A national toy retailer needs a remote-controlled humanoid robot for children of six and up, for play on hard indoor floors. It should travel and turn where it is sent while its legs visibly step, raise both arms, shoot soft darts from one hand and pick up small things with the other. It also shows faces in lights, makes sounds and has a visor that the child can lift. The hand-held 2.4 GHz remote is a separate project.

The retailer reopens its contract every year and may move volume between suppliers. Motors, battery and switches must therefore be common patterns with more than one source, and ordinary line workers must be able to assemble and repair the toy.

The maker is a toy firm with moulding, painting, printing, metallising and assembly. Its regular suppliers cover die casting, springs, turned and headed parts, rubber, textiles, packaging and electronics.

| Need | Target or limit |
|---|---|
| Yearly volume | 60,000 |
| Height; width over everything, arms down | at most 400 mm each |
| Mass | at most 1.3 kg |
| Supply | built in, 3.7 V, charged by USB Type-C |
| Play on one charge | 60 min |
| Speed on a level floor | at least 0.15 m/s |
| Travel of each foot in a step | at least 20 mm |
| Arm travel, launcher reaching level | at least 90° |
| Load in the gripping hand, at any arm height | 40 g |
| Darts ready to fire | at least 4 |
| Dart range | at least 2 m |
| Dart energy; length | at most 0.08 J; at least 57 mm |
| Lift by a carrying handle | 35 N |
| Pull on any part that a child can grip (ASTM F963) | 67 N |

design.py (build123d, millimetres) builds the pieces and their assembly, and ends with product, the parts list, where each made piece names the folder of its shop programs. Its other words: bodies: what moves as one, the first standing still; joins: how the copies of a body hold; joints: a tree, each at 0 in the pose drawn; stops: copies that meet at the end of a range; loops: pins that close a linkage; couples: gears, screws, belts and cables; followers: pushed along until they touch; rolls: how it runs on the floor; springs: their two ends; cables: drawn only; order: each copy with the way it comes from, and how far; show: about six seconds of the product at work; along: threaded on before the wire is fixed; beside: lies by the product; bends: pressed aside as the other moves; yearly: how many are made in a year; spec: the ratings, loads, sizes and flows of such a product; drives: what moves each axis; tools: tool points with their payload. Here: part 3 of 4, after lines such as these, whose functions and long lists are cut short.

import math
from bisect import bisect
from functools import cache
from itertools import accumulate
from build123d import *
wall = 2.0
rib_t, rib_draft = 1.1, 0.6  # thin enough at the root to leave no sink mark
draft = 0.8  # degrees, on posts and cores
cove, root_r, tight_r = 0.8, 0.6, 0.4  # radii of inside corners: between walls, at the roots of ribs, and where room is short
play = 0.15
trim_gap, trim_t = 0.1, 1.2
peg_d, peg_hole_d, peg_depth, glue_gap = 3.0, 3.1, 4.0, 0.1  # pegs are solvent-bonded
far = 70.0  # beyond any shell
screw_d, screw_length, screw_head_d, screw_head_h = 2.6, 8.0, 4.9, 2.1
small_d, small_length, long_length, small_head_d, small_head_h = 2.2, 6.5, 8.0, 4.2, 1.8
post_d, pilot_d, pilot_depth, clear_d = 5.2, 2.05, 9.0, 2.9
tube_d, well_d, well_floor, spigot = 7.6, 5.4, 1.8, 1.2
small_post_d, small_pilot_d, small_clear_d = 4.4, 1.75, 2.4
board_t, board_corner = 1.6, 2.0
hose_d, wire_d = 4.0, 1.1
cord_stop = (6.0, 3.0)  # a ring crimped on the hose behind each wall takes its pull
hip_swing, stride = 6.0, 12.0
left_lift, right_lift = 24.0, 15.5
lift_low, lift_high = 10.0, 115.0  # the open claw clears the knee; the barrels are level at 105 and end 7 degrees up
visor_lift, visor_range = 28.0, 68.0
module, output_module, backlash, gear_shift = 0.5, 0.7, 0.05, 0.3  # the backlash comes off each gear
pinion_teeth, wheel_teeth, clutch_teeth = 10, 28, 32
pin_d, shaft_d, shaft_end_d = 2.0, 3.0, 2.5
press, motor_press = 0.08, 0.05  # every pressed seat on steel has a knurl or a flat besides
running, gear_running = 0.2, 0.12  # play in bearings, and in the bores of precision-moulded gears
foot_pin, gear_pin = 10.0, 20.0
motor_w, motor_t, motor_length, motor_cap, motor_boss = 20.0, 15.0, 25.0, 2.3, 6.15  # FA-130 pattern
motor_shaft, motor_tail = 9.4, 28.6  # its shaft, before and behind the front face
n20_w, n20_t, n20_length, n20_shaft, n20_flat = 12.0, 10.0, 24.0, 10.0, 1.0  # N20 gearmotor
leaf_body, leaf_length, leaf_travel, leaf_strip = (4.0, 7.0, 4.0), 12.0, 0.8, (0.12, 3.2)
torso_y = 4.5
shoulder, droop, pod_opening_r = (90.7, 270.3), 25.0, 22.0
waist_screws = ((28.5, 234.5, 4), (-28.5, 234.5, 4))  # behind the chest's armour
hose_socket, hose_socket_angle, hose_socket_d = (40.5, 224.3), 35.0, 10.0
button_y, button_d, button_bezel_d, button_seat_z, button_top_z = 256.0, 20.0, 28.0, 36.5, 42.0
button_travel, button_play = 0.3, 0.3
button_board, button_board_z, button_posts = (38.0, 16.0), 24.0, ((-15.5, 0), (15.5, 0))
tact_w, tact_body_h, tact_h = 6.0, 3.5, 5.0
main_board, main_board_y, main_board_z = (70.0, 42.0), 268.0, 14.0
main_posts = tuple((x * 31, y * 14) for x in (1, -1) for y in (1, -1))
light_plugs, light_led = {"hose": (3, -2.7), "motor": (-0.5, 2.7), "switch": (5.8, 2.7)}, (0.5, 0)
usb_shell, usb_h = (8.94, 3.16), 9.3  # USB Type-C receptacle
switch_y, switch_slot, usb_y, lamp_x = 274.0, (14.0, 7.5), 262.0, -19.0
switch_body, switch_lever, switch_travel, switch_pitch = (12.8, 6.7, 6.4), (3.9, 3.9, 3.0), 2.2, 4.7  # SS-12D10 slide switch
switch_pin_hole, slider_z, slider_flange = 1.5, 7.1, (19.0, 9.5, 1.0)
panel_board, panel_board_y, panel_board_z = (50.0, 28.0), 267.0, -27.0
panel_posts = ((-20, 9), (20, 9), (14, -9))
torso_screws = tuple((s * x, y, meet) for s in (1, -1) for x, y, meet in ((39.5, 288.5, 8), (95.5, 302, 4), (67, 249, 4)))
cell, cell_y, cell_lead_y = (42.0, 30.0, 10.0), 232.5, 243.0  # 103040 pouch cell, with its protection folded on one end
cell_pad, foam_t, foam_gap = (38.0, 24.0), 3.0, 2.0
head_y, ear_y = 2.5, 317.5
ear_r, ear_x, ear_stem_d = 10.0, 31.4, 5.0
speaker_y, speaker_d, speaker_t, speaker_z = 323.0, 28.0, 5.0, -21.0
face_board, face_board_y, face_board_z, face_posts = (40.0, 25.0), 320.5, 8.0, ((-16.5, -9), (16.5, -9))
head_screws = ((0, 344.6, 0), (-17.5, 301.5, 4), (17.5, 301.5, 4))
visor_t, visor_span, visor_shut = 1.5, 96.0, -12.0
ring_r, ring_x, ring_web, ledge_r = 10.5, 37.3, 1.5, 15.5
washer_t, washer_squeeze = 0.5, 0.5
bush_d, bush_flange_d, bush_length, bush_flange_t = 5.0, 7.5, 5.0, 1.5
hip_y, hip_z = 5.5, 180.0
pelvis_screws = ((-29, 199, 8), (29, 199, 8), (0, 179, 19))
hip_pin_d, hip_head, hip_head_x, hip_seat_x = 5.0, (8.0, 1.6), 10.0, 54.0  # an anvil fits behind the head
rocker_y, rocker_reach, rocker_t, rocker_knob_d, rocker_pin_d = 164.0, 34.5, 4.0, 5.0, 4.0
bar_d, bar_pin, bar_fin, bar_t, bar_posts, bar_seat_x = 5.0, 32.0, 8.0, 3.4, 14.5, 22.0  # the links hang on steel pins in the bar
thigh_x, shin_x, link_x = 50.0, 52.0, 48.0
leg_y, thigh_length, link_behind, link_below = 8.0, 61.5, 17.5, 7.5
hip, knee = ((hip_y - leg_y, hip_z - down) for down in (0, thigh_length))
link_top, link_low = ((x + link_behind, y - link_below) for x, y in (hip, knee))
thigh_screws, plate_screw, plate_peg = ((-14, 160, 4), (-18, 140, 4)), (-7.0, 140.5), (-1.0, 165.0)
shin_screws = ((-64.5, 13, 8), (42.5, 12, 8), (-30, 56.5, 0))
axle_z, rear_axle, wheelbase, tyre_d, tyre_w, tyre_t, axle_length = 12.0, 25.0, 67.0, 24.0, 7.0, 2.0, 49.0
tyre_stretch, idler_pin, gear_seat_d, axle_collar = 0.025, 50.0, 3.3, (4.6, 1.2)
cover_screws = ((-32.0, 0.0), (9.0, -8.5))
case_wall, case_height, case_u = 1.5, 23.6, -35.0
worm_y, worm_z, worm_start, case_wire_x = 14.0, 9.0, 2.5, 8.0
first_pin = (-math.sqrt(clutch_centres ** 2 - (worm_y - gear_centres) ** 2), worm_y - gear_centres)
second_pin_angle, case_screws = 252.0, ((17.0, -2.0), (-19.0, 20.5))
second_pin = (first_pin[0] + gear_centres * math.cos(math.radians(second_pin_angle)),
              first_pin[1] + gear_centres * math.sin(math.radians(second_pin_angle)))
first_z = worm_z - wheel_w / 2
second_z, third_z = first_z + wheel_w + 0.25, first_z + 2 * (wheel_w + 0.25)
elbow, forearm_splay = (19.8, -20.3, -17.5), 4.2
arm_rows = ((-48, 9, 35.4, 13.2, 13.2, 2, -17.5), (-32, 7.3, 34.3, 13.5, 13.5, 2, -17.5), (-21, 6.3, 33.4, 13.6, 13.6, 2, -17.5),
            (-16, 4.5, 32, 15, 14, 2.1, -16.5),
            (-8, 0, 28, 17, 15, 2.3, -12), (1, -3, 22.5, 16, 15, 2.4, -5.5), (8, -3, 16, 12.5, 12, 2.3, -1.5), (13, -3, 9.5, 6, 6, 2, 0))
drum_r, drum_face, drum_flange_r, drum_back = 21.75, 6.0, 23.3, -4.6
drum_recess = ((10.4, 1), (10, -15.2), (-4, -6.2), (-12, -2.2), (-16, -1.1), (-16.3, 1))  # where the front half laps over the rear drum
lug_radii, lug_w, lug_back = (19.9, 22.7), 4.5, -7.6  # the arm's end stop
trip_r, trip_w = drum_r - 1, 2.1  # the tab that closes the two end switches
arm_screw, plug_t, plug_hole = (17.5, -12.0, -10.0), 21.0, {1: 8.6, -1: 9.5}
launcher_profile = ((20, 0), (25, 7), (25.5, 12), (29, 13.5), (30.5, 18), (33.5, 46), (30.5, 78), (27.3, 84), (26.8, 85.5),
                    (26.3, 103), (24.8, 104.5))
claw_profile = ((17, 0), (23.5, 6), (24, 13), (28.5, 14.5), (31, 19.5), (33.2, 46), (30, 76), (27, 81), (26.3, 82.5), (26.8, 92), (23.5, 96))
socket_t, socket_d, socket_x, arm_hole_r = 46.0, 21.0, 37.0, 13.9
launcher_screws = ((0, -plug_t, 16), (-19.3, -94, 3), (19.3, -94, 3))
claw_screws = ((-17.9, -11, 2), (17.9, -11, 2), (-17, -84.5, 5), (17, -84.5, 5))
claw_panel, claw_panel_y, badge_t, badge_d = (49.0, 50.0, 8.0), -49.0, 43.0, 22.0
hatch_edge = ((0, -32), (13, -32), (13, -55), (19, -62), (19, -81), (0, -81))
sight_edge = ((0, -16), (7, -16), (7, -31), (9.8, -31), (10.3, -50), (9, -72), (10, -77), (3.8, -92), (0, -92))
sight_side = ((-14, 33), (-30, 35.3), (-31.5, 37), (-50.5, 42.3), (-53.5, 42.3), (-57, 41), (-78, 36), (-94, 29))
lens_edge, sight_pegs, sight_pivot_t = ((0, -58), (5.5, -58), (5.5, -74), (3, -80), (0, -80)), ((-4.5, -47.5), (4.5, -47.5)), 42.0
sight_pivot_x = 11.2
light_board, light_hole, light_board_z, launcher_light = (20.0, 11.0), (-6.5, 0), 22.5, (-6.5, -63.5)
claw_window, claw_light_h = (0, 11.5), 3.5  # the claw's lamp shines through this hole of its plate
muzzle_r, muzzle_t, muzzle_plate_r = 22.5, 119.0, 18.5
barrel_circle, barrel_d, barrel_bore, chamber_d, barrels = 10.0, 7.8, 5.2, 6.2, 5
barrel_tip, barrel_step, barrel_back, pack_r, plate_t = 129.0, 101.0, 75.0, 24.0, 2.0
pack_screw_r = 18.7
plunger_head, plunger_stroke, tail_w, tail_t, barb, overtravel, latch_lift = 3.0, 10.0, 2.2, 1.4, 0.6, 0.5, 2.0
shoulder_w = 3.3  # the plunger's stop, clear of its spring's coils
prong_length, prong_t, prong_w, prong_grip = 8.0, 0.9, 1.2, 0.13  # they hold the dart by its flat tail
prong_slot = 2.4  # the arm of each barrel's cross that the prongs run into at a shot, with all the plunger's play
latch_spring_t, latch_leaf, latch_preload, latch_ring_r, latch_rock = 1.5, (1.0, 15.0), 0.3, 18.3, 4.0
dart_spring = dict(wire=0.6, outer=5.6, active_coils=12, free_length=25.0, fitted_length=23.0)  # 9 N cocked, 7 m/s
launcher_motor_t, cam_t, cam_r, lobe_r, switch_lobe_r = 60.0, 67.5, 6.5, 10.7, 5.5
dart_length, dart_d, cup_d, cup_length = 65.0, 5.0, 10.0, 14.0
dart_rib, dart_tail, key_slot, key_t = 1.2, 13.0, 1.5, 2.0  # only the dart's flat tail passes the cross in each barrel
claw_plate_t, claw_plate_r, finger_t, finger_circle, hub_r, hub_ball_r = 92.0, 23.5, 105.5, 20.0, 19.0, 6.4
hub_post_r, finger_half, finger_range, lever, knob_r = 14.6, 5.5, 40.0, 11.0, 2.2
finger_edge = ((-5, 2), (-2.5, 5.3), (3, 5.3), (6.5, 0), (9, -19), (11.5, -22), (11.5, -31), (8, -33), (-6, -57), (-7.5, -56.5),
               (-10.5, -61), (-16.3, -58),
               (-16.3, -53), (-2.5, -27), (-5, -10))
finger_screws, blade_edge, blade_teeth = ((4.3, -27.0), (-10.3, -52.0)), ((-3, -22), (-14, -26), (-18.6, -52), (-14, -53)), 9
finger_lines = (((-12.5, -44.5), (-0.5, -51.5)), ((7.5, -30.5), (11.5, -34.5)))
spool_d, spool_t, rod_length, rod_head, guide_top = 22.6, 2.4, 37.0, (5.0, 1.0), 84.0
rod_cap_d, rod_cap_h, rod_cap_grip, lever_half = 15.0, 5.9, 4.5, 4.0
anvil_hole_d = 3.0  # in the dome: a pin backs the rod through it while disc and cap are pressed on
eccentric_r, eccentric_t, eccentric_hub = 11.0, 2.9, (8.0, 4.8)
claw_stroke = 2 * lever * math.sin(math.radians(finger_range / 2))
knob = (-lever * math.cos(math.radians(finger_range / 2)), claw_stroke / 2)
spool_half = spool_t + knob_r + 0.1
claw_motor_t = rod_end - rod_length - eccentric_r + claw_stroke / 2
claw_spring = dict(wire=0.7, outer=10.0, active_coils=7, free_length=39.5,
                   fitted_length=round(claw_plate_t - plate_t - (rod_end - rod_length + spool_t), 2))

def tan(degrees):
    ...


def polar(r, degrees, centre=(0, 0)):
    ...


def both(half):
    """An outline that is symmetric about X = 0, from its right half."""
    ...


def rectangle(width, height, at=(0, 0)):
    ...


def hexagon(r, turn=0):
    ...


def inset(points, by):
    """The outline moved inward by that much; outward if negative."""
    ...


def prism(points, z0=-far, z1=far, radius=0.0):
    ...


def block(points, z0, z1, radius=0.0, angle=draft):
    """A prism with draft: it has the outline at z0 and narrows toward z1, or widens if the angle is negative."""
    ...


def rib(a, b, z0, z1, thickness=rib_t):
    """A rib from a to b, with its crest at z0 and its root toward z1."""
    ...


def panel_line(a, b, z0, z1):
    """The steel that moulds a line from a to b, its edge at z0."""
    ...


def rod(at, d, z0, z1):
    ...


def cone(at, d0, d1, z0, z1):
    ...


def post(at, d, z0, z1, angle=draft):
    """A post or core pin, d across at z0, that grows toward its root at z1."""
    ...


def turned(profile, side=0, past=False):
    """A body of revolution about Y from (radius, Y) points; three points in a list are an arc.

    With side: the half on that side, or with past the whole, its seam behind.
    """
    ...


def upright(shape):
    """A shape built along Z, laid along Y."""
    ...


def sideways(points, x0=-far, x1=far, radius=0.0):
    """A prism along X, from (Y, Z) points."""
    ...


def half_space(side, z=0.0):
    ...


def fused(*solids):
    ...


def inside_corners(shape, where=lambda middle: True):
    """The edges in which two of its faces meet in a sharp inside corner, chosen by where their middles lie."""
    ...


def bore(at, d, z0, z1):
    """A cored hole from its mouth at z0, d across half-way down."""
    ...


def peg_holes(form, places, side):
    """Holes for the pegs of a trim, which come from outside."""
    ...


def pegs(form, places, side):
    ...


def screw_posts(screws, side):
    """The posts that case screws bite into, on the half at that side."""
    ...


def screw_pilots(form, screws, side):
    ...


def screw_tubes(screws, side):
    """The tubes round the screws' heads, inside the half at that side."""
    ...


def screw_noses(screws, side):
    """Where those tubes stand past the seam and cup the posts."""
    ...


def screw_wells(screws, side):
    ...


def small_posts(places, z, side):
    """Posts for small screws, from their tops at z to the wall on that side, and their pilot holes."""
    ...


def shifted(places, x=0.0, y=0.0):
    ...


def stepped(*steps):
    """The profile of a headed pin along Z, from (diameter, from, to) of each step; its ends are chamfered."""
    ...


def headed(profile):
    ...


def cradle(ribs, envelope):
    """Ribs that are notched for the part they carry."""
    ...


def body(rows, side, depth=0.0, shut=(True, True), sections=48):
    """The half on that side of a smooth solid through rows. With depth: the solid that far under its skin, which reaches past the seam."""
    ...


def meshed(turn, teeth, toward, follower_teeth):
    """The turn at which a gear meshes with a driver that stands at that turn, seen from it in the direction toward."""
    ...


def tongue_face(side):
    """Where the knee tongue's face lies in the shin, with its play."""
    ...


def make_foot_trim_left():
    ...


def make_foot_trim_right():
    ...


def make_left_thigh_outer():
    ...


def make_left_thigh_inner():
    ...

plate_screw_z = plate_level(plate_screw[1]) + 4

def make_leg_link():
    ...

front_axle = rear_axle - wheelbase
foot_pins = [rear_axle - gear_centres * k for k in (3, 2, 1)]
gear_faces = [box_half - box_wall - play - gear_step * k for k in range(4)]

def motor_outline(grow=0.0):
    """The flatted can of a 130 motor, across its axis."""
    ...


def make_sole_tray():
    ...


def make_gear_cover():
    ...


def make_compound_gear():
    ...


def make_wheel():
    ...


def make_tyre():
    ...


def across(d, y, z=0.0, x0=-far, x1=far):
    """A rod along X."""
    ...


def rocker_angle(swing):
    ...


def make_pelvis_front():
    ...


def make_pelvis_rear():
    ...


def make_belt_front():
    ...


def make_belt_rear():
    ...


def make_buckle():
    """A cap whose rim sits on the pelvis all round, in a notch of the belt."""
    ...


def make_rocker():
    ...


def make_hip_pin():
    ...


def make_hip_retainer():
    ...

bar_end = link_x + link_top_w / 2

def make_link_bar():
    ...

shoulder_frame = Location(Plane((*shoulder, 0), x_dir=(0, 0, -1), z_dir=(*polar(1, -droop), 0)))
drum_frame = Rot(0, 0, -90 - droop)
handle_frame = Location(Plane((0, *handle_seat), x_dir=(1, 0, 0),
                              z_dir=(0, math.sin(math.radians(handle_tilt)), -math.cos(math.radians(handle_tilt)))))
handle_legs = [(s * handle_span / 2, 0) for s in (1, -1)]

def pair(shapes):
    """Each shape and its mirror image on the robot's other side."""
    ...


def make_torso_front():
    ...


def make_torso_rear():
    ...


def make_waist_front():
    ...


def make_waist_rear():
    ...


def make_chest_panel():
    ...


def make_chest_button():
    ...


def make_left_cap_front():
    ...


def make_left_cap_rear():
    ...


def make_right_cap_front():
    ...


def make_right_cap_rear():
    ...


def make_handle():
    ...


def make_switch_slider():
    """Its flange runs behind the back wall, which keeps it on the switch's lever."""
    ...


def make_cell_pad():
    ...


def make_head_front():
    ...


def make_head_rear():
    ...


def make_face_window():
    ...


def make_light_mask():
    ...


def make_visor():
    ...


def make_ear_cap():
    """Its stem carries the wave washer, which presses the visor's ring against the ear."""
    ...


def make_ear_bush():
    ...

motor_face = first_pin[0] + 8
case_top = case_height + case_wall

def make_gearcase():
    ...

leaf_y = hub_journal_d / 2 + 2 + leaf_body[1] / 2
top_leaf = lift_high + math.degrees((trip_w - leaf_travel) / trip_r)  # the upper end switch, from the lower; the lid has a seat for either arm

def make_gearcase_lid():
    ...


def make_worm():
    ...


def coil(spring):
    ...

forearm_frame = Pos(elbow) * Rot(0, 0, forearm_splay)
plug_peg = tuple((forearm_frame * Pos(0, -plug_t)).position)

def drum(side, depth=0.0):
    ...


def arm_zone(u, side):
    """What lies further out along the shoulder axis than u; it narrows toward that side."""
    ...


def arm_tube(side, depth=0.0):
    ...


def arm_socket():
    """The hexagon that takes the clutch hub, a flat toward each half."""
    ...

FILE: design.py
def upper_arm_half(side):
    z = arm_screw[2]
    webs = [drum_frame * rib((-25, u), (25, u), -side, side * far, 1.8) for u in (drum_back + 1.2, 0.4)]
    boss = post(arm_screw, post_d if side > 0 else tube_d, z, side * far)
    with BuildPart() as arm:
        add([drum(side), arm_tube(side).cut(half_space(-side) - arm_zone(drum_face + 0.55, -side))])
        add([drum(side, wall).cut(*webs), arm_tube(side, wall)], mode=Mode.SUBTRACT)
        add(boss & body(arm_rows, side, wall / 2, (False, False)).fuse(rod(arm_screw, tube_d + 1, z, -15 if side > 0 else -16)))
        if side < 0:
            add(drum_frame * (Plane.XZ * prism(drum_recess)) & arm_zone(drum_face - 0.5, -1).cut(arm_zone(drum_face + 0.5, 1)), mode=Mode.SUBTRACT)
            add([drum_frame * block(rectangle(1.6, length, (-trip_r, drum_back - 3.4 + length / 2)), 0, end)
                 for length, end in ((4.4, -trip_w), (2.9, leaf_travel + trip_r * tan(lift_low)))])
            add(drum_frame * block([(r, u)
                                    for r, u in zip((*lug_radii, *lug_radii[::-1]), (lug_back, lug_back, drum_back + 1, drum_back + 1))], 0, -lug_w))
        add([arm_socket(), rod(plug_peg, plug_hole[side], plug_peg[2], side * far),
             forearm_frame * block(rectangle(60, 30, (0, -plug_t - 21.5)), -side * 2, side * 20, angle=-1),
             *([bore(arm_screw, pilot_d, z - 1,
                     z + pilot_depth)] if side > 0 else [post(arm_screw, well_d, z - well_floor, -far),
                                                         rod(arm_screw, clear_d, z + 1, z - 3)])], mode=Mode.SUBTRACT)
    return arm.part


@cache
def make_left_upper_arm_front():
    return upper_arm_half(1)


@cache
def make_left_upper_arm_rear():
    return upper_arm_half(-1)


def make_right_upper_arm_front():
    return mirror(make_left_upper_arm_front(), Plane.YZ)


def make_right_upper_arm_rear():
    return mirror(make_left_upper_arm_rear(), Plane.YZ)


# ---------------------------------------------------------------- forearms

@cache
def barrel(profile, side, depth=0.0):
    """A forearm's round body, whose belly is an arc and whose ends are flat cones."""
    (top_r, _), (end_r, end_t) = profile[0], profile[-1]
    ring = [(-10, -end_t - end_r / 10), *((r, -t) for r, t in profile[::-1]), (-10, top_r / 10)]
    points = [(max(r, 0), y) for r, y in inset(ring, depth)][::-1]
    return turned([*points[:5], points[5:8], *points[8:]], side, bool(depth))


def socket_boss(side, depth=0.0):
    r, x = socket_d / 2 - depth, socket_x - depth
    profile = [(0, 26), (r + 1, 26), (r, x - 2.6), (r - 1.6, x - 1), (6.2 - depth, x - 0.9), (5.5 - depth, x), (0, x + 0.1)]
    return Pos(0, -socket_t) * Rot(0, 0, -90) * turned([(0, 26), (r + 1, 26), (r, x - 2), (r - 1, x - 0.9), (0, x - 0.8)] if depth else profile,
                                                       side, bool(depth))


def badge(side, depth=0.0):
    top = side * (claw_profile[5][0] + 2 - depth)
    return cone((0, -badge_t), badge_d + 5 - 2 * depth, badge_d - 1 - 2 * depth, top - side * 7, top)


@cache
def forearm_form(profile, side, depth=0.0):
    parts = [barrel(profile, side, depth), *pair([socket_boss(side, depth)]), *([badge(side, depth)] if profile == claw_profile else [])]
    if not depth:
        r = profile[3][0]
        parts += [*pair([block([(20, -6), (r - 2.5, -6.5), (r - 0.2, -15), (20, -15)], 0, side * 2.5, angle=4)]),
                  block(rectangle(5.5, 10, (0, -11)), side * 20, side * r,
                        angle=3) & sideways([(-5, 0), (-6, side * (r - 2.5)), (-17, side * r), (-17, 0)])]
    return fused(*parts)


def forearm_openings(profile):
    """The holes for the upper arm, the wrist and the hose."""
    outward, wrist = (1, hub_r) if profile == claw_profile else (-1, muzzle_r)
    end = -profile[-1][1]
    return [upright(rod((0, 0), 2 * arm_hole_r, -2.6, 4)), upright(rod((0, 0), 2 * (wrist + play), end - 4, end + 2.6)),
            across(hose_d + 0.2, -socket_t, 0, outward * 30, outward * 40), across(7, -socket_t, 0, -outward * (socket_x - 0.7), -outward * 40)]


def pack_cradle(r, t, thick, side, crest):
    """A pocket for one corner of a hexagonal plate, its upper face at depth t: a shelf above and below it, and two ribs that tie them."""
    shelves = [rib((-13.5, y), (13.5, y), side * crest, side * far, 1.4) for y in (0.9 - t, -0.9 - t - thick)]
    grid = fused(*shelves, *(rib((s * 9, -t + 1), (s * 9, -t - thick - 6), side * (crest + 0.5), side * far, 1.4) for s in (1, -1)))
    grid = grid.fillet(root_r, inside_corners(grid, lambda p: side * p.Z > crest + 5))
    return shelves, cradle([grid], upright(prism(hexagon(r + 0.12, 90), -t - thick - 0.5, -t + 0.5)))


def groove(edge, radius, profile, side):
    return block(edge, side * 16, side * 36, radius,
                 -1).cut(block(inset(edge, 1), side * 15, side * 37, radius - 1, 1)).cut(barrel(profile, side, 0.6))


def forearm_half(profile, side, screws, ribs, holes, lugs=(), ties=()):
    """With ties: the ribs' roots and the step under the top are rounded, and then the ties are set between the ribs."""
    with BuildPart() as forearm:
        add([forearm_form(profile, side), *lugs])
        add(forearm_form(profile, side, wall).cut(*ribs, *(screw_posts(screws, side) if side > 0 else screw_tubes(screws, side))), mode=Mode.SUBTRACT)
        if ties:
            at_rib = lambda p: side * p.Z > n20_t and any(r.distance_to(p) < 0.01 for r in ribs)
            fillet(inside_corners(forearm.part, lambda p: at_rib(p) or abs(p.Y + profile[2][1]) < 0.1), root_r)
            add([tie & barrel(profile, side, wall / 2) for tie in ties])
        if side < 0:
            add(screw_noses(screws, side))
        add([*(screw_pilots(barrel(profile, side), screws, side) if side > 0 else screw_wells(screws, side)), *holes,
             *forearm_openings(profile)], mode=Mode.SUBTRACT)
    return forearm.part


leaf_x, leaf_t, leaf_z = leaf_length + leaf_body[1] / 2 - 3, cam_t - 4, leaf_travel - switch_lobe_r


def launcher_half(side):
    middle = -launcher_motor_t + n20_length / 2
    motor = block(rectangle(n20_w + 0.3, n20_length + 0.3, (0, middle)), -side * 2, side * (n20_t / 2 + 0.05))
    ribs = cradle([*(rib((-9, middle + s * 7), (9, middle + s * 7), -side, side * far, 1.3) for s in (1, -1)),
                   rib((0, middle - n20_length / 2 + (3 if side > 0 else -1.6)), (0, middle + n20_length / 2 + 2), side * 2.6, side * far)], motor)
    shelves, ties = pack_cradle(pack_r, barrel_back - plate_t - latch_spring_t, 2 * plate_t + latch_spring_t, side, 15.5)
    ribs += shelves
    if side < 0:
        ribs += cradle([rib((leaf_x, -leaf_t - 3.8), (leaf_x, -leaf_t + 3.8), leaf_z + 0.9, -far, 2.5)],
                       prism(rectangle(20, leaf_body[2] + glue_gap, (leaf_x, -leaf_t)), leaf_z - leaf_body[0] / 2, 2))
        return forearm_half(launcher_profile, side, launcher_screws, ribs, [groove(both(hatch_edge), 2, launcher_profile, side)], ties=ties)
    posts, pilots = small_posts([launcher_light], light_board_z, side)
    skin = barrel(launcher_profile, side)
    arch = [(y - sight_pivot_t, z) for y, z in ((-5.4, 27), (5.4, 27), (4.2, 38.4), (-4.2, 38.4))]
    lug = block(rectangle(5.4, 13, (sight_pivot_x + 2.9, -sight_pivot_t)), 28, 40, angle=5) & sideways(arch, radius=4.2)
    return forearm_half(launcher_profile, side, launcher_screws, ribs + posts,
                        [*pilots, *peg_holes(skin, sight_pegs, side), prism(rectangle(6, 9, (light_led[0], -64.5)), 24, far, 2)], pair([lug]), ties)


def make_launcher_front():
    return launcher_half(1)


def make_launcher_rear():
    return launcher_half(-1)


claw_leaf = (leaf_x, eccentric_hub[0] / 2 + 0.3 - claw_motor_t, eccentric_t / 2 + 0.3 + leaf_body[2] / 2)


def claw_arm_half(side):
    shelves, ties = pack_cradle(claw_plate_r, claw_plate_t - plate_t, plate_t, side, 17.5)
    ribs = cradle([*shelves, *ties], upright(rod((0, 0), 2 * hub_r + 0.5, -claw_plate_t - 5, 1 - claw_plate_t)))
    ribs.append(post((0, -plug_t), plug_hole[side] - 0.35, side * 6, side * far))
    holes = [post((0, -plug_t), well_d - 1.2, side * 28.5, 0),
             groove(rectangle(*claw_panel[:2], (0, claw_panel_y)), claw_panel[2], claw_profile, side),
             rod((0, -badge_t), 13, side * (claw_profile[5][0] + 1.4), side * far).cut(rod((0, -badge_t), 10, -far, far)),
             prism(both(((0, -85), (5.5, -85), (9.5, -92), (0, -92))), 0, side * far).cut(barrel(claw_profile, side, 0.6))]
    at = (0, -claw_motor_t)
    if side > 0:
        x, y, z = claw_leaf
        ribs += cradle([rib((x, y - 3.8), (x, y + 3.8), z - 0.9, far, 1.6), rib((x - 3, y), (x + 3, y), z, far)],
                       prism(rectangle(20, leaf_body[0] + glue_gap, (x, y)), 0, z + leaf_body[2] / 2))
        return forearm_half(claw_profile, side, claw_screws, [*ribs, post(at, 5.4, eccentric_hub[1] + 0.3, far)],
                            [*holes, post(at, shaft_d + running, 8, 0), post(at, shaft_d - 0.4, 29, 7, rib_draft)])
    pocket = block(rectangle(n20_w + 0.1, n20_t + 0.1, at), -3 - n20_length, 0, angle=-draft)
    hollow = [block(rectangle(n20_w - 2, n20_t - 2, at), -5, -far), block(rectangle(n20_w, 4, (n20_w / 2, at[1])), -5, -far)]  # and the leads' slot
    ribs += cradle([block(rectangle(n20_w + 3.4, n20_t + 3.4, at), -6, -far, angle=-draft).cut(*hollow)], pocket)
    return forearm_half(claw_profile, side, claw_screws, ribs, holes)


def make_claw_arm_front():
    return claw_arm_half(1)


def make_claw_arm_rear():
    return claw_arm_half(-1)


def sight_form(depth=0.0):
    side = [*((y, z - depth) for y, z in sight_side), (sight_side[-1][0], 0), (sight_side[0][0], 0)]
    return block(inset(both(sight_edge), depth), 22, 46, angle=4) & sideways(side)


def make_sight():
    skin, x = barrel(launcher_profile, 1, -trim_gap), sight_pivot_x
    pivot = Pos(0, -sight_pivot_t, 34.2) * Rot(0, 0, -90) * turned([(0, -x), (3.4, -x), (4, 1 - x), (4, x - 1), (3.4, x), (0, x)])
    with BuildPart() as sight:
        add([sight_form(), pivot & half_space(1, 34.2), block(rectangle(2 * x, 8, (0, -sight_pivot_t)), 34.2, 28, angle=-2)])
        add(sight_form(1.6).cut(*pegs(barrel(launcher_profile, 1), sight_pegs, 1)), mode=Mode.SUBTRACT)
        add([skin.cut(*pegs(barrel(launcher_profile, 1), sight_pegs, 1)), prism(both(lens_edge))], mode=Mode.SUBTRACT)
    return sight.part


def make_sight_lens():
    with BuildPart() as lens:
        add(prism(inset(both(lens_edge), glue_gap / 2)) & sight_form(-0.5))
        add(sight_form(1.6), mode=Mode.SUBTRACT)
    return lens.part


# ---------------------------------------------------------------- dart launcher; Z up the forearm, Y backward

barrel_angles = [360 * k / barrels - 90 for k in range(barrels)]
barrel_places = [polar(barrel_circle, a) for a in barrel_angles]
pack_screws = [polar(pack_screw_r, barrel_angles[k] + 180 / barrels) for k in (1, 3)]
wrist_t = launcher_profile[-1][1]


def make_tube_block():
    with BuildPart() as tubes:
        with BuildSketch(Plane.XY.offset(-barrel_back)):
            RegularPolygon(pack_r, 6, rotation=90)
        extrude(amount=-plate_t)
        add([*(post(at, barrel_d, -barrel_tip, -barrel_back - 1) for at in barrel_places),
             *(post(at, small_post_d, -barrel_back - 7, -barrel_back - 1) for at in pack_screws)])
        fillet(inside_corners(tubes.part), root_r)
        with BuildSketch(Plane.XY.offset(-barrel_step)):
            with PolarLocations(barrel_circle, barrels, barrel_angles[0]):
                Rectangle(key_slot, dart_d - 0.1)
                Rectangle(dart_rib + 2 * prong_t + 1.4, prong_slot)
        extrude(amount=-key_t, mode=Mode.SUBTRACT)
        add([*(post(at, barrel_bore, -barrel_step - key_t, -barrel_tip - 1) for at in barrel_places),
             *(post(at, chamber_d, -barrel_step, 1 - barrel_back) for at in barrel_places),
             *(bore(at, small_pilot_d, 0.5 - barrel_back, -barrel_back - 6) for at in pack_screws), rod((0, 0), 8, -far * 2, 0)], mode=Mode.SUBTRACT)
    return tubes.part


def make_latch_plate():
    with BuildPart() as plate:
        with BuildSketch():
            RegularPolygon(pack_r, 6, rotation=90)
            with PolarLocations(barrel_circle + latch_lift / 2, barrels, barrel_angles[0]):
                Rectangle(tail_t + latch_lift + 0.2, tail_w + 0.3, mode=Mode.SUBTRACT)
            with Locations(*pack_screws):
                Circle(small_clear_d / 2, mode=Mode.SUBTRACT)
        extrude(amount=plate_t)
    return plate.part


def make_latch_spring():
    """Five leaves press the plungers' tails inward, so that their barbs catch."""
    thick, length = latch_leaf
    with BuildPart() as spring:
        with BuildSketch():
            RegularPolygon(pack_r, 6, rotation=90)
            Circle(latch_ring_r, mode=Mode.SUBTRACT)
            with PolarLocations(barrel_circle + tail_t / 2 - latch_preload, barrels, barrel_angles[0]):
                with Locations((0, -tail_w / 2)):
                    Rectangle(thick, length + tail_w, align=Align.MIN)
            with Locations(*pack_screws):
                Circle(small_head_d / 2 + 0.3)
                Circle(small_clear_d / 2, mode=Mode.SUBTRACT)
        extrude(amount=latch_spring_t)
    return spring.part


tail_length = barrel_step - barrel_back + plate_t + latch_spring_t + 1
tail_shoulder = barrel_step - barrel_back - plunger_stroke
barb_y = tail_shoulder + plate_t + overtravel


def make_plunger():
    """Its head pushes the dart; its tail is the latch, whose barb hooks behind the latch plate. Y along the tube, X outward."""
    half, slit, bump = tail_t / 2, dart_rib / 2 + 0.1, dart_rib / 2 - prong_grip
    prong = [(slit, 1), (slit, 2.5 - prong_length), (bump, 1 - prong_length), (slit + 0.1, -prong_length), (slit + prong_t, -prong_length),
             (slit + prong_t, 1)]
    with BuildPart() as plunger:
        with BuildSketch():
            Polygon((half, 1), (half, tail_length - 0.6), (half - 0.4, tail_length), (-half, tail_length), (-half, barb_y + 3.4),
                    (-half - barb, barb_y + 0.4), (-half - barb, barb_y), (-half, barb_y), (-half, 1), align=None)
        extrude(amount=tail_w / 2, both=True)
        add(prism(rectangle(tail_t, 2, (0, tail_shoulder - 1)), -shoulder_w / 2, shoulder_w / 2))
        add(turned([(0, 0), (chamber_d / 2 - 0.15, 0), (chamber_d / 2 - 0.15, plunger_head), (0, plunger_head)]))
        add(pair([prism(prong, -prong_w / 2, prong_w / 2)]))
    return plunger.part


def make_dart_spring():
    return coil(dart_spring)


def flatted(grow):
    """The flatted shaft of an N20 gearmotor, across its axis."""
    r, flat = shaft_d / 2 + grow, n20_flat + grow
    y = math.sqrt(r * r - flat * flat)
    return Face(Wire([Edge.make_three_point_arc((flat, y), (-r, 0), (flat, -y)), Edge.make_line((flat, -y), (flat, y))]))

def make_firing_cam():
    """Its lobe trips the latches; the pentagon closes the leaf switch once a shot."""
    with BuildPart() as cam:
        with BuildSketch():
            Circle(cam_r)
            with BuildLine():
                Polyline(polar(cam_r - 0.5, -75), polar(barrel_circle - 0.8, -20), polar(lobe_r, -4), polar(lobe_r, 4),
                         polar(barrel_circle - 0.8, 20), polar(cam_r - 0.5, 75), close=True)
            make_face()
        extrude(amount=1.25, both=True)
        add([block([polar(switch_lobe_r, 360 * (k + 0.5) / barrels) for k in range(barrels)], 0, 5.4),
             post((0, 0), 6, cam_t - barrel_back + plate_t + 0.3, 0)])
        add(Pos(0, 0, -6) * Solid.extrude(flatted(-press / 2), (0, 0, 12)), mode=Mode.SUBTRACT)
    return cam.part


def make_muzzle_ring():
    """Its flange is shut in between the wrist's lip and the wrist screws."""
    top, flange, lip = launcher_screws[1][1] - tube_d / 2 - 0.7, wall + 0.3 - wrist_t, muzzle_plate_r - 1.5
    with BuildPart() as ring:
        with BuildSketch(Plane.XZ):
            Polygon((muzzle_r - 1.5, top), (muzzle_r - 2, 2.4 - muzzle_t), (lip, 2 - muzzle_t), (lip, -muzzle_t), (muzzle_r - 2.6, -muzzle_t),
                    (muzzle_r - 0.4, 3 - muzzle_t),
                    (muzzle_r, flange), (muzzle_r + 1.2, flange), (muzzle_r + 1.3, top), align=None)
            fillet(vertices().sort_by_distance((muzzle_r - 2, 2.4 - muzzle_t))[0], cove)
        revolve(axis=Axis.Z)
    return ring.part


def make_muzzle_plate():
    with BuildPart() as plate:
        with BuildSketch(Plane.XZ):
            seat = muzzle_plate_r - 1.5 - glue_gap / 2
            Polygon((0, -2), (muzzle_plate_r - 0.6, -2), (muzzle_plate_r, -1.4), (muzzle_plate_r, 0), (seat, 0), (seat, 2), (seat - 1.4, 2),
                    (seat - 1.5, -0.2), (0, -0.2), align=None)
        revolve(axis=Axis.Z)
        with Locations(*barrel_places):
            Hole(barrel_d / 2 + 0.25)
    return plate.part


def make_dart_stem():
    """A cross between discs; its tail is flat, and passes the barrel's key."""
    length = dart_length - 6
    with BuildPart() as stem:
        with BuildSketch():
            with Locations((0, length / 2)):
                Rectangle(dart_d - 0.3, length)
            chamfer(vertices().group_by(Axis.Y)[0], 0.8)
        extrude(amount=dart_rib / 2, both=True)
        add([block(rectangle(dart_rib, length - dart_tail - 1, (0, (length + dart_tail) / 2)), 0, s * (dart_d / 2 - 0.15)) for s in (1, -1)])
        add([upright(rod((0, 0), dart_d, y, y + h))
             for y, h in ((dart_tail, 1.5), (21.5, 1.5), (30, 1.5), (dart_length - cup_length - 2, 3.5), (length - 1.5, 1.5))])
    return stem.part


def cup_form():
    return turned([(0, 0), (3.6, 0), (3.75, cup_length - 3.5), (cup_d / 2, cup_length - 1.4), (cup_d / 2, cup_length), (cup_d / 2 - 1, cup_length),
                   (2, cup_length - 3), (0, cup_length - 3.5)]).rotate(Axis.X, 90)


def stem_in_cup():
    return Pos(0, 0, cup_length - dart_length) * make_dart_stem().rotate(Axis.X, 90)


def make_dart_cup():
    """Moulded over the stem, behind its last disc."""
    with BuildPart() as cup:
        add(cup_form())
        add(stem_in_cup(), mode=Mode.SUBTRACT)
    return cup.part


# ---------------------------------------------------------------- claw; Z up the forearm, from the finger pins

finger_angles = (90, 210, 330)
hub_posts = [polar(hub_post_r, a + 60) for a in finger_angles]
hub_height, finger_pin = finger_t - claw_plate_t, 16.0
claw_light_post = (claw_window[0] + light_hole[0] - light_led[0], claw_window[1])


def hub_form(side, depth=0.0):
    past, r = -side * bool(depth), hub_r - depth
    profile = ([(0, past), (r, past), (r - 0.25, hub_height + bool(depth)), (0, hub_height + bool(depth))] if side > 0 else
               [(0, past), (r, past), (r - 0.8, -4.5), (r - 4.5 + depth / 2, depth - 10.5), (6, depth - 12), (4, depth - 13.5), (0, depth - 13.5)])
    ball = turned([(0, past), (hub_ball_r - depth, past),
                   [(hub_ball_r - depth - 0.01, side * 0.3), polar(hub_ball_r - depth, side * 45), (1, side * (hub_ball_r - depth - 0.07))],
                   (0, side * (hub_ball_r - depth - 0.07))]).rotate(Axis.X, 90)
    return turned(profile).rotate(Axis.X, 90).fuse(*(Rot(0, 0, a) * Pos(finger_circle - 0.5, s * 7.6) * ball for a in finger_angles for s in (1, -1)))


def hub_openings(side):
    """The slots for the fingers, and the seats of their pins."""
    slot = block(rectangle(30, 2 * finger_half + 0.8, (finger_circle + 7.5, 0)), -side * 2, side * (8.5 if side > 0 else 20))
    seat = Pos(finger_circle, 0) * upright(rod((0, 0), pin_d + 0.06, -finger_pin / 2 - 0.1, finger_pin / 2 + 0.1))
    return [Rot(0, 0, a) * shape for a in finger_angles for shape in (slot, seat)]


def hub_half(side):
    cheeks = [Rot(0, 0, a) * rib((finger_circle - 3, s * 7.2), (finger_circle + 3, s * 7.2), -side * 2, side * 6, 4)
              for a in finger_angles for s in (1, -1)]
    with BuildPart() as hub:
        add(hub_form(side))
        add(hub_form(side, 1.5).cut(*cheeks, *([] if side > 0 else [post(at, small_post_d + 0.1, 2, -far) for at in hub_posts])), mode=Mode.SUBTRACT)
        if side < 0:
            add([post(at, small_post_d - 0.4, hub_height, 0) for at in hub_posts])
            add([bore(at, small_pilot_d - 0.1, hub_height + 0.5, hub_height - 14) for at in hub_posts], mode=Mode.SUBTRACT)
            add(rod((0, 0), anvil_hole_d, 0, -far), mode=Mode.SUBTRACT)
        add(hub_openings(side), mode=Mode.SUBTRACT)
    return hub.part


def make_claw_hub():
    return hub_half(1)


def make_claw_dome():
    return hub_half(-1)


def make_claw_plate():
    with BuildPart() as plate:
        with BuildSketch():
            RegularPolygon(claw_plate_r, 6, rotation=90)
            with Locations(*hub_posts):
                Circle(small_clear_d / 2, mode=Mode.SUBTRACT)
            with PolarLocations(claw_window[1], 3, finger_angles[0]):
                Circle(3.5, mode=Mode.SUBTRACT)
        extrude(amount=plate_t)
        add([post((0, 0), 6.4, claw_plate_t - guide_top, 1), post(claw_light_post, small_post_d, plate_t + claw_light_h, 1)])
        add(bore(claw_light_post, small_pilot_d, plate_t + claw_light_h + 0.5, -0.5), mode=Mode.SUBTRACT)
        Hole((shaft_d + running) / 2)
    return plate.part


def make_spool_disc():
    with BuildPart() as disc:
        with BuildSketch(Plane.XZ):
            bore = (shaft_d - press) / 2
            Polygon((bore + 0.3, 0), (spool_d / 2, 0), (spool_d / 2, spool_t), (3, spool_t), (3, spool_half), (bore, spool_half),
                    (bore, 0.3), align=None)
        revolve(axis=Axis.Z)
    return disc.part


cap_seat = rod_length - rod_cap_h
claw_rod_profile = stepped((rod_head[0], -rod_head[1], 0), (shaft_d, 0, cap_seat), (shaft_end_d, cap_seat, cap_seat + rod_cap_grip - 0.2))


def make_claw_rod():
    return headed(claw_rod_profile)


def make_rod_cap():
    """The claw's spring pushes it up against the eccentric."""
    with BuildPart() as cap:
        with BuildSketch(Plane.XZ):
            bore, under = (shaft_end_d - press) / 2, rod_cap_h - spool_t
            Polygon((bore, 0), (2.9, 0), (3, under), (rod_cap_d / 2, under), (rod_cap_d / 2, rod_cap_h), (0, rod_cap_h), (0, rod_cap_grip),
                    (bore, rod_cap_grip), align=None)
        revolve(axis=Axis.Z)
    return cap.part


def make_eccentric():
    """It turns all round on the flatted shaft. The lobe on its hub closes the leaf switch while the claw opens, and frees it while it shuts."""
    hub_d, hub_z = eccentric_hub
    lobe = hub_d / 2 + 0.3 + leaf_travel
    with BuildPart() as eccentric:
        with BuildSketch():
            with Locations((claw_stroke / 2, 0)):
                Circle(eccentric_r)
        extrude(amount=eccentric_t / 2, both=True)
        with BuildSketch():
            Circle(hub_d / 2)
            with BuildLine():
                ThreePointArc(polar(lobe, -32), polar(lobe, -90), polar(lobe, -148))
                Polyline(polar(lobe, -148), polar(hub_d / 2 - 0.2, 175), polar(hub_d / 2 - 0.2, 5), polar(lobe, -32))
            make_face()
        extrude(amount=hub_z)
        add(Pos(0, 0, -2) * Solid.extrude(flatted(0.03), (0, 0, 8)), mode=Mode.SUBTRACT)
    return eccentric.part


def make_claw_spring():
    return coil(claw_spring)


def finger_form(side, depth=0.0):
    edge, bevel = inset(finger_edge, depth), side * (finger_half - 2)
    if depth:
        return block(edge, -side, side * (finger_half - depth), angle=2)
    return block(edge, 0, bevel, angle=1).fuse(block(inset(edge, abs(bevel) * tan(1)), bevel, side * finger_half, angle=22))


def finger_half_shell(side):
    """X outward and Y up from the pin; the lever reaches in to the spool."""
    root, first, last, tip = blade_edge
    teeth = [tuple(Vector(first) + (Vector(last) - Vector(first)) * (k / (2 * blade_teeth)) + Vector(1.1 * (k % 2), 0))[:2]
             for k in range(2 * blade_teeth + 1)]
    arm = [(-2, -2.8), (knob[0] + 0.2, knob[1] - 1.1), (knob[0] + 0.9, knob[1] + 1), (-1, 2.6)]
    with BuildPart() as finger:
        add([finger_form(side), prism([root, *teeth, tip, (0, -28)], 0, side * 1.1), block(arm, 0, side * lever_half),
             cone(knob, 2 * knob_r, 2 * knob_r - 0.1, 0, side * lever_half),
             cone(finger_screws[0], 9.4, 8.4, side * 3, side * (finger_half + 0.5))])
        add(finger_form(side, 1.5).cut(*(block(rectangle(60, length, (0, y)), -side * 2, side * 6, angle=-1)
                                         for y, length in ((2, 9), (finger_screws[0][1], 7), (-58, 19)))), mode=Mode.SUBTRACT)
        add([rod((0, 0), pin_d + running, -far, far),
             *(panel_line(a, b, side * (finger_half - 0.4), side * (finger_half + 1)) for a, b in finger_lines)], mode=Mode.SUBTRACT)
        if side > 0:
            add([rod(at, small_post_d - 0.4, -0.6, 0.5) for at in finger_screws])
            add([bore(at, small_pilot_d, -1, 4.5) for at in finger_screws], mode=Mode.SUBTRACT)
        else:
            add([*(rod(at, d, 1, z) for at in finger_screws for d, z in ((small_clear_d, -far), (small_post_d - 0.2, -0.6))),
                 *(cone(at, small_head_d + 0.3, small_head_d + 0.5, -2.6, -finger_half - 1) for at in finger_screws)], mode=Mode.SUBTRACT)
    return finger.part


def make_finger_left():
    return finger_half_shell(1)


def make_finger_right():
    return finger_half_shell(-1)


# ---------------------------------------------------------------- circuit boards, bare

def bare_board(size, holes):
    with BuildPart() as board:
        with BuildSketch():
            RectangleRounded(*size, board_corner)
            with Locations(*holes):
                Circle(small_clear_d / 2, mode=Mode.SUBTRACT)
        extrude(amount=board_t)
    return board.part


def make_main_board():
    return bare_board(main_board, main_posts)


def make_panel_board():
    with BuildPart() as board:
        add(bare_board(panel_board, [(-x, y) for x, y in panel_posts]))
        with Locations((0, switch_y - panel_board_y)), GridLocations(switch_pitch, 1, 3, 1):
            Hole(switch_pin_hole / 2)
    return board.part


def make_button_board():
    return bare_board(button_board, button_posts)


def make_face_board():
    return bare_board(face_board, face_posts)


def make_light_board():
    return bare_board(light_board, [light_hole])


# ---------------------------------------------------------------- bought parts

def tapping_screw(d, length, head_d, head_h):
    with BuildPart() as screw:
        with BuildSketch(Plane.XZ):
            Polygon((0, -length), (d / 10, -length), (d / 2, 0.8 * d - length), (d / 2, 0), (head_d / 2, 0), (head_d / 2, 0.58 * head_h),
                    (head_d / 3, head_h), (0, head_h), align=None)
        revolve(axis=Axis.Z)
        with BuildSketch(Plane.XY.offset(head_h)):
            Rectangle(d, d / 4)
            Rectangle(d / 4, d)
        extrude(amount=-head_h / 2, mode=Mode.SUBTRACT)
    return screw.part


def make_screw():
    return tapping_screw(screw_d, screw_length, screw_head_d, screw_head_h)


def make_small_screw():
    return tapping_screw(small_d, small_length, small_head_d, small_head_h)


def make_long_screw():
    return tapping_screw(small_d, long_length, small_head_d, small_head_h)


def dowel(d, length):
    with BuildPart() as pin:
        Cylinder(d / 2, length, align=(Align.CENTER, Align.CENTER, Align.MIN))
        chamfer(pin.edges().filter_by(GeomType.CIRCLE), d / 10)
    return pin.part


def make_foot_pin():
    return dowel(pin_d, foot_pin)


def make_gear_pin():
    return dowel(pin_d, gear_pin)


def make_idler_pin():
    return dowel(shaft_d, idler_pin)


def make_link_pin():
    return dowel(bar_d, bar_pin)


def make_finger_pin():
    return dowel(pin_d, finger_pin)


def make_cord_stop():
    with BuildPart() as ring:
        with BuildSketch():
            Circle(cord_stop[0] / 2)
            Circle(hose_d / 2, mode=Mode.SUBTRACT)
        extrude(amount=cord_stop[1] / 2, both=True)
    return ring.part


def make_wave_washer():
    with BuildPart() as washer:
        with BuildSketch():
            Circle(5.5)
            Circle(2.65, mode=Mode.SUBTRACT)
        extrude(amount=washer_t + washer_squeeze)
    return washer.part


def make_motor():
    with BuildPart() as motor:
        extrude(motor_outline(), motor_length, dir=(0, 0, -1))
        add([rod((0, 0), 10, -motor_length - motor_cap, -1), rod((0, 0), motor_boss, -1, 1.6)])
        add(rod((0, 0), pin_d + 0.06, -motor_tail, 2), mode=Mode.SUBTRACT)
    return motor.part


def make_motor_shaft():
    with BuildPart() as shaft:
        add(rod((0, 0), pin_d, -motor_tail, motor_shaft))
        chamfer(shaft.edges().filter_by(GeomType.CIRCLE), 0.15)
    return shaft.part


def make_gearmotor():
    with BuildPart() as motor:
        Box(n20_w, n20_t, n20_length, align=(Align.CENTER, Align.CENTER, Align.MAX))
        add(rod((0, 0), 4, -1, 0.7))
        add(rod((0, 0), shaft_d + 0.06, -8, 1), mode=Mode.SUBTRACT)
    return motor.part


def make_gearmotor_shaft():
    with BuildPart() as shaft:
        extrude(flatted(0), n20_shaft, dir=(0, 0, 1))
        add(rod((0, 0), shaft_d, -7.9, 1))
    return shaft.part


def make_cell():
    with BuildPart() as pouch:
        Box(*cell, align=(Align.CENTER, Align.CENTER, Align.MAX))
        fillet(pouch.edges().filter_by(Axis.Y), 2)
    return pouch.part


def make_speaker():
    with BuildPart() as speaker:
        add([rod((0, 0), speaker_d, 0, 2.5), rod((0, 0), 16, 1, speaker_t)])
    return speaker.part


def make_leaf_switch():
    with BuildPart() as switch:
        Box(*leaf_body)
    return switch.part


def make_leaf_blade():
    with BuildPart() as blade:
        with Locations((0, (leaf_body[1] + leaf_length) / 2, 0)):
            Box(leaf_strip[0], leaf_length, leaf_strip[1])
    return blade.part


def make_tact_switch():
    with BuildPart() as switch:
        Box(tact_w, tact_w, tact_body_h, align=(Align.CENTER, Align.CENTER, Align.MIN))
        add(rod((0, 0), 3.6, 2 - button_travel, far), mode=Mode.SUBTRACT)
    return switch.part


def make_tact_stem():
    with BuildPart() as stem:
        add(rod((0, 0), 3.5, 2, tact_h))
    return stem.part


def make_slide_switch():
    with BuildPart() as switch:
        Box(*switch_body, align=(Align.CENTER, Align.CENTER, Align.MIN))
        add(prism(rectangle(switch_lever[0] + switch_travel, switch_lever[1] + 0.1), 2.5, far), mode=Mode.SUBTRACT)
    return switch.part


def make_slide_lever():
    with BuildPart() as lever_part:
        add(prism(rectangle(*switch_lever[:2]), 2.55, switch_body[2] + switch_lever[2]))
    return lever_part.part


def make_usb_socket():
    with BuildPart() as socket:
        with BuildSketch():
            SlotOverall(*usb_shell)
        extrude(amount=usb_h)
        with BuildSketch(Plane.XY.offset(usb_h)):
            SlotOverall(8.34, 2.56)  # USB Type-C receptacle mouth
            Rectangle(6.7, 0.7, mode=Mode.SUBTRACT)
        extrude(amount=-6.2, mode=Mode.SUBTRACT)
    return socket.part


def make_charge_lamp():
    with BuildPart() as lamp:
        add([prism(rectangle(3, 0.5), -4, 0), rod((0, 0), 3.8, 0, 1), rod((0, 0), 3, 0, 5.1)])
        fillet(lamp.edges().sort_by(Axis.Z)[-1], 1.4)
    return lamp.part


# ---------------------------------------------------------------- where everything stands

def frame(origin, x_dir, z_dir):
    return Location(Plane(origin, x_dir=x_dir, z_dir=z_dir))


def point(place, x=0.0, y=0.0, z=0.0):
    return [round(v, 3) for v in (place * Pos(x, y, z)).position]


def way(place, x=0.0, y=0.0, z=1.0):
    return [round(v, 6) for v in (place * Pos(x, y, z)).position - place.position]


def about(centre, degrees):
    return Pos(centre) * Rot(0, 0, degrees) * Pos(-centre[0], -centre[1])


flip, to_y = Rot(180, 0, 0), Rot(-90, 0, 0)
stance = thigh_length * (1 - math.cos(math.radians(hip_swing)))
torso_at, head_at, pelvis_at = (frame((0, y, -stance), (1, 0, 0), (0, -1, 0)) for y in (torso_y, head_y, hip_y))
hands = {"left": 1, "right": -1}
swing = {1: hip_swing, -1: -hip_swing}
lift = {1: left_lift, -1: right_lift}


def leg_at(hand, x):
    return frame((hand * x, leg_y, -stance), (0, 1, 0), (1, 0, 0))


def step(hand):
    """How far the knee stands from where it would with the thigh upright."""
    return Pos((about(hip, swing[hand]) * Pos(knee)).position - Vector(knee))


hip_at = {h: pelvis_at * Pos(0, hip_z) * Rot(0, 90 * h, 0) for h in (1, -1)}
thigh_at = {h: leg_at(h, thigh_x) * about(hip, swing[h]) for h in (1, -1)}
link_at = {h: leg_at(h, link_x) * about(link_top, swing[h]) for h in (1, -1)}
shin_at = {h: leg_at(h, shin_x) * step(h) for h in (1, -1)}
tray_at = {h: shin_at[h] * to_y for h in (1, -1)}
rocker_at = Pos(0, hip_y, rocker_y - stance) * Rot(0, 0, rocker_angle(hip_swing))


def foot_axis(hand, x, y=0.0):
    """On a shaft of the foot's gear train, Z along it."""
    return tray_at[hand] * Pos(x, y, axle_z) * to_y


foot_turns = list(accumulate(range(4), lambda turn, _: meshed(turn, pinion_teeth, 0, wheel_teeth), initial=0))


def foot_gear_at(hand, k):
    return foot_axis(hand, [*foot_pins, rear_axle][k], gear_faces[k]) * Rot(0, 0, foot_turns[k + 1]) * flip


wheels_at, idlers_at = ({h: [foot_axis(h, x) * turn * Pos(0, 0, axle_length / 2) * flip for turn in (Pos(), flip)] for h in (1, -1)}
                        for x in (rear_axle, front_axle))
bar_at = pelvis_at * Pos(0, link_top[1], -link_behind)

case_at = {h: Pos(0, torso_y) * Rot(0, 0, 90 - 90 * h) * Pos(0, -torso_y) * torso_at * shoulder_frame * Pos(0, 0, case_u) for h in (1, -1)}
arm_at = {h: torso_at * Pos(h * shoulder[0], shoulder[1]) * Rot(0, 0, -h * droop) * Rot(-lift[h], 0, 0) * Rot(0, 0, h * droop) for h in (1, -1)}
forearm_at = {h: arm_at[h] * Pos(h * elbow[0], *elbow[1:]) * Rot(0, 0, h * forearm_splay) for h in (1, -1)}
motor_at = {h: case_at[h] * frame((motor_face, worm_y, worm_z), (0, 1, 0), (-1, 0, 0)) for h in (1, -1)}
first_turn = 90
second_turn = meshed(first_turn, pinion_teeth, second_pin_angle, wheel_teeth)


def clutch_turn(hand):
    return -hand * lift[hand]


third_turn = meshed(second_turn, pinion_teeth, second_pin_angle + 180, wheel_teeth)
clutch_mesh = meshed(third_turn, pinion_teeth, math.degrees(math.atan2(-first_pin[1], -first_pin[0])), clutch_teeth)
clutch_at = {h: case_at[h] * Rot(0, 0, clutch_turn(h)) for h in (1, -1)}


def train_turn(hand, stage):
    """How far a gear of the shoulder train has turned for the arm's lift; stage 1 drives the clutch gear."""
    return (clutch_turn(hand) - clutch_mesh) * -clutch_teeth / pinion_teeth * (-wheel_teeth / pinion_teeth) ** (stage - 1)


def shoulder_gear_at(hand, k):
    at, z, turn = ((first_pin, first_z, first_turn), (second_pin, second_z, second_turn), (first_pin, third_z, third_turn))[k]
    return case_at[hand] * Pos(*at, z) * Rot(0, 0, turn + train_turn(hand, 3 - k))


worm_at = {h: motor_at[h] * Pos(0, 0, worm_start) * Rot(0, 0, 180 - 360 * (8 - worm_start) / (math.pi * module) - wheel_teeth * train_turn(h, 3))
           for h in (1, -1)}
launcher_at, claw_arm_at = forearm_at[-1] * to_y, forearm_at[1] * to_y
claw_at = claw_arm_at * Pos(0, 0, -finger_t)
fingers_at = [claw_at * Rot(0, 0, a) * Pos(finger_circle, 0) * Rot(90, 0, 0) for a in finger_angles]
plungers_at = [launcher_at * Rot(0, 0, a) * Pos(barrel_circle, 0, -barrel_step) * Rot(90, 0, 0) for a in barrel_angles]
launcher_motor_at = launcher_at * Pos(0, 0, -launcher_motor_t) * flip
cam_park = 162
claw_motor_at = forearm_at[1] * Pos(0, -claw_motor_t, -3)
visor_at = head_at * Pos(0, ear_y) * Rot(-(visor_shut + visor_lift + visor_span / 2), 0, 0)
ears_at = [head_at * Pos(0, ear_y) * Rot(0, 90 * s, 0) * Pos(0, 0, ear_x) for s in (1, -1)]
panel_at = torso_at * Pos(0, panel_board_y, panel_board_z) * Rot(0, 180, 0)
switch_at = panel_at * Pos(0, switch_y - panel_board_y, board_t)
button_board_at = torso_at * Pos(0, button_y, button_board_z)
face_board_at = head_at * Pos(0, face_board_y, face_board_z)
lights_at = [forearm_at[-1] * Pos(launcher_light[0] - light_hole[0], launcher_light[1], light_board_z - board_t),
             claw_at * Pos(claw_light_post[0] - light_hole[0], claw_light_post[1], hub_height + plate_t + claw_light_h + board_t) * flip]
end_leaf_at = lambda hand, turn: case_at[hand] * Rot(0, 0, turn) * Pos(0, leaf_y, case_top + leaf_body[2] / 2)
leaves_at = [*(end_leaf_at(h, 0) for h in (1, -1)), launcher_at * Pos(leaf_x, -leaf_z, -leaf_t) * Rot(0, 0, 90),
             *(end_leaf_at(h, -h * top_leaf) for h in (1, -1)), forearm_at[1] * Pos(claw_leaf) * Rot(0, 0, 90)]
hose_ways = {h: [(h * x, y, 0) for x, y in (polar(r, -hose_socket_angle, hose_socket) for r in (-9, -4.2, 4, 8))] for h in (1, -1)}
cord_stops_at = [*(torso_at * frame(a, (0, 0, 1), Vector(b) - Vector(a)) for _, a, b, _ in hose_ways.values()),
                 *(forearm_at[h] * Pos(h * (socket_x - 4.4), -socket_t) * Rot(0, 90, 0) for h in (1, -1))]
darts_at = [Pos(-shin_x + (cup_d + 0.5) * (k - 2), 76, cup_d / 2) for k in range(barrels)]


def case_screws_at(place, screws, side):
    """Screws whose heads lie in the half on that side."""
    return [place * Pos(x, y, side * (well_floor - meet)) * (Pos() if side > 0 else flip) for x, y, meet in screws]


screws_at = {
    "head": case_screws_at(head_at, head_screws, -1),
    "torso": case_screws_at(torso_at, torso_screws, -1),
    "waist": case_screws_at(torso_at, waist_screws, 1),
    "handle": [torso_at * handle_frame * Pos(*at, -wall) * flip for at in handle_legs],
    "pelvis": case_screws_at(pelvis_at, pelvis_screws, -1),
    **{f"{name} thigh": case_screws_at(thigh_at[h], thigh_screws, h) for name, h in hands.items()},
    **{f"{name} plate": [thigh_at[h] * Pos(*plate_screw, h * plate_screw_z) * (Pos() if h > 0 else flip)] for name, h in hands.items()},
    **{f"{name} shin": case_screws_at(shin_at[h], [*shin_screws, (*knee, tongue_face(1) + 1.5)], -h) for name, h in hands.items()},
    **{f"{name} upper arm": [arm_at[h] * Pos(h * arm_screw[0], arm_screw[1], arm_screw[2] - well_floor) * flip] for name, h in hands.items()},
    "left forearm": case_screws_at(forearm_at[1], claw_screws, -1),
    "right forearm": case_screws_at(forearm_at[-1], launcher_screws, -1),
}
long_screws_at = {
    "face": [face_board_at * Pos(*at, board_t + 1.2) for at in face_posts],
    "bar": [pelvis_at * Pos(s * bar_posts, link_top[1], bar_t / 2 - link_behind) for s in (1, -1)],
    "latch": [launcher_at * Pos(*at, plate_t + latch_spring_t - barrel_back) for at in pack_screws],
}
small_screws_at = {
    "main": [torso_at * Pos(*at, main_board_z - board_t) * flip for at in shifted(main_posts, y=main_board_y)],
    "button": [button_board_at * Pos(at) * flip for at in button_posts],
    "panel": [torso_at * Pos(*at, panel_board_z) for at in shifted(panel_posts, y=panel_board_y)],
    **{f"{name} cover": [tray_at[h] * Pos(*at, axle_z + 1.5) for at in cover_screws] for name, h in hands.items()},
    **{f"{name} lid": [case_at[h] * Pos(*at, case_top) for at in case_screws] for name, h in hands.items()},
    "right light": [lights_at[0] * Pos(light_hole) * flip],
    "left light": [lights_at[1] * Pos(light_hole) * flip],
    "hub": [claw_at * Pos(*at, hub_height + plate_t) for at in hub_posts],
    **{f"finger {k + 1}": [place * Pos(*at, -2.6) * flip for at in finger_screws] for k, place in enumerate(fingers_at)},
}

if __name__ == "__main__":
    screw, small_screw, long_screw, gear = make_screw(), make_small_screw(), make_long_screw(), make_compound_gear()
    motor, motor_rotor, wheel, tyre = make_motor(), make_motor_shaft(), make_wheel(), make_tyre()
    trim_left, trim_right, link, tray, cover = make_foot_trim_left(), make_foot_trim_right(), make_leg_link(), make_sole_tray(), make_gear_cover()

    gearcase, lid, worm, finger_left, finger_right = make_gearcase(), make_gearcase_lid(), make_worm(), make_finger_left(), make_finger_right()
    sides = (1, -1)
    assembly = Compound(children=[
        torso_at * make_torso_front(),  # Torso front-1
        torso_at * make_torso_rear(),  # Torso rear-1
        torso_at * make_waist_front(),  # Waist front-1
        torso_at * make_waist_rear(),  # Waist rear-1
        torso_at * make_chest_panel(),  # Chest panel-1
        torso_at * Pos(0, button_y, button_seat_z) * make_chest_button(),  # Chest button-1
        torso_at * make_left_cap_front(),  # Left cap front-1
        torso_at * make_left_cap_rear(),  # Left cap rear-1
        torso_at * make_right_cap_front(),  # Right cap front-1
        torso_at * make_right_cap_rear(),  # Right cap rear-1
        torso_at * handle_frame * make_handle(),  # Handle-1
        torso_at * Pos(0, main_board_y, main_board_z) * Rot(0, 180, 0) * make_main_board(),  # Main board-1
        button_board_at * make_button_board(),  # Button board-1
        button_board_at * Pos(0, 0, board_t) * make_tact_switch(),  # Tact switch-1
        button_board_at * Pos(0, 0, board_t) * make_tact_stem(),  # Tact stem-1
        panel_at * make_panel_board(),  # Panel board-1
        switch_at * make_slide_switch(),  # Slide switch-1
        switch_at * Pos(switch_travel / 2, 0) * make_slide_lever(),  # Slide lever-1
        switch_at * Pos(switch_travel / 2, 0, slider_z) * make_switch_slider(),  # Switch slider-1
        panel_at * Pos(0, usb_y - panel_board_y, board_t) * make_usb_socket(),  # USB socket-1
        panel_at * Pos(-lamp_x, usb_y - panel_board_y, board_t + 4) * make_charge_lamp(),  # Charge lamp-1
        torso_at * Pos(0, cell_y) * make_cell(),  # Cell-1
        *[torso_at * Pos(0, cell_y - 2, z) * make_cell_pad() for z in (foam_gap / 2, -cell[2] - foam_gap / 2)],  # Cell pad
        *[place * make_cord_stop() for place in cord_stops_at],  # Cord stop
        head_at * make_head_front(),  # Head front-1
        head_at * make_head_rear(),  # Head rear-1
        head_at * make_face_window(),  # Face window-1
        face_board_at * make_face_board(),  # Face board-1
        face_board_at * Pos(0, 0, board_t) * make_light_mask(),  # Light mask-1
        head_at * Pos(0, speaker_y, speaker_z) * make_speaker(),  # Speaker-1
        visor_at * make_visor(),  # Visor-1
        *[place * make_ear_cap() for place in ears_at],  # Ear cap
        *[place * Pos(0, 0, washer_t + ring_web - washer_squeeze / 2) * make_wave_washer() for place in ears_at],  # Wave washer
        *[place * Pos(0, 0, -bush_length) * make_ear_bush() for place in ears_at],  # Ear bush
        pelvis_at * make_pelvis_front(),  # Pelvis front-1
        pelvis_at * make_pelvis_rear(),  # Pelvis rear-1
        pelvis_at * make_belt_front(),  # Belt front-1
        pelvis_at * make_belt_rear(),  # Belt rear-1
        pelvis_at * make_buckle(),  # Buckle-1
        *[hip_at[h] * make_hip_pin() for h in sides],  # Hip pin
        *[hip_at[h] * Pos(0, 0, hip_seat_x) * make_hip_retainer() for h in sides],  # Hip retainer
        bar_at * make_link_bar(),  # Link bar-1
        *[bar_at * Rot(0, 90 * h, 0) * Pos(0, 0, bar_end - bar_pin) * make_link_pin() for h in sides],  # Link pin
        rocker_at * make_rocker(),  # Rocker-1
        thigh_at[1] * make_left_thigh_outer(),  # Left thigh outer-1
        thigh_at[1] * make_left_thigh_inner(),  # Left thigh inner-1
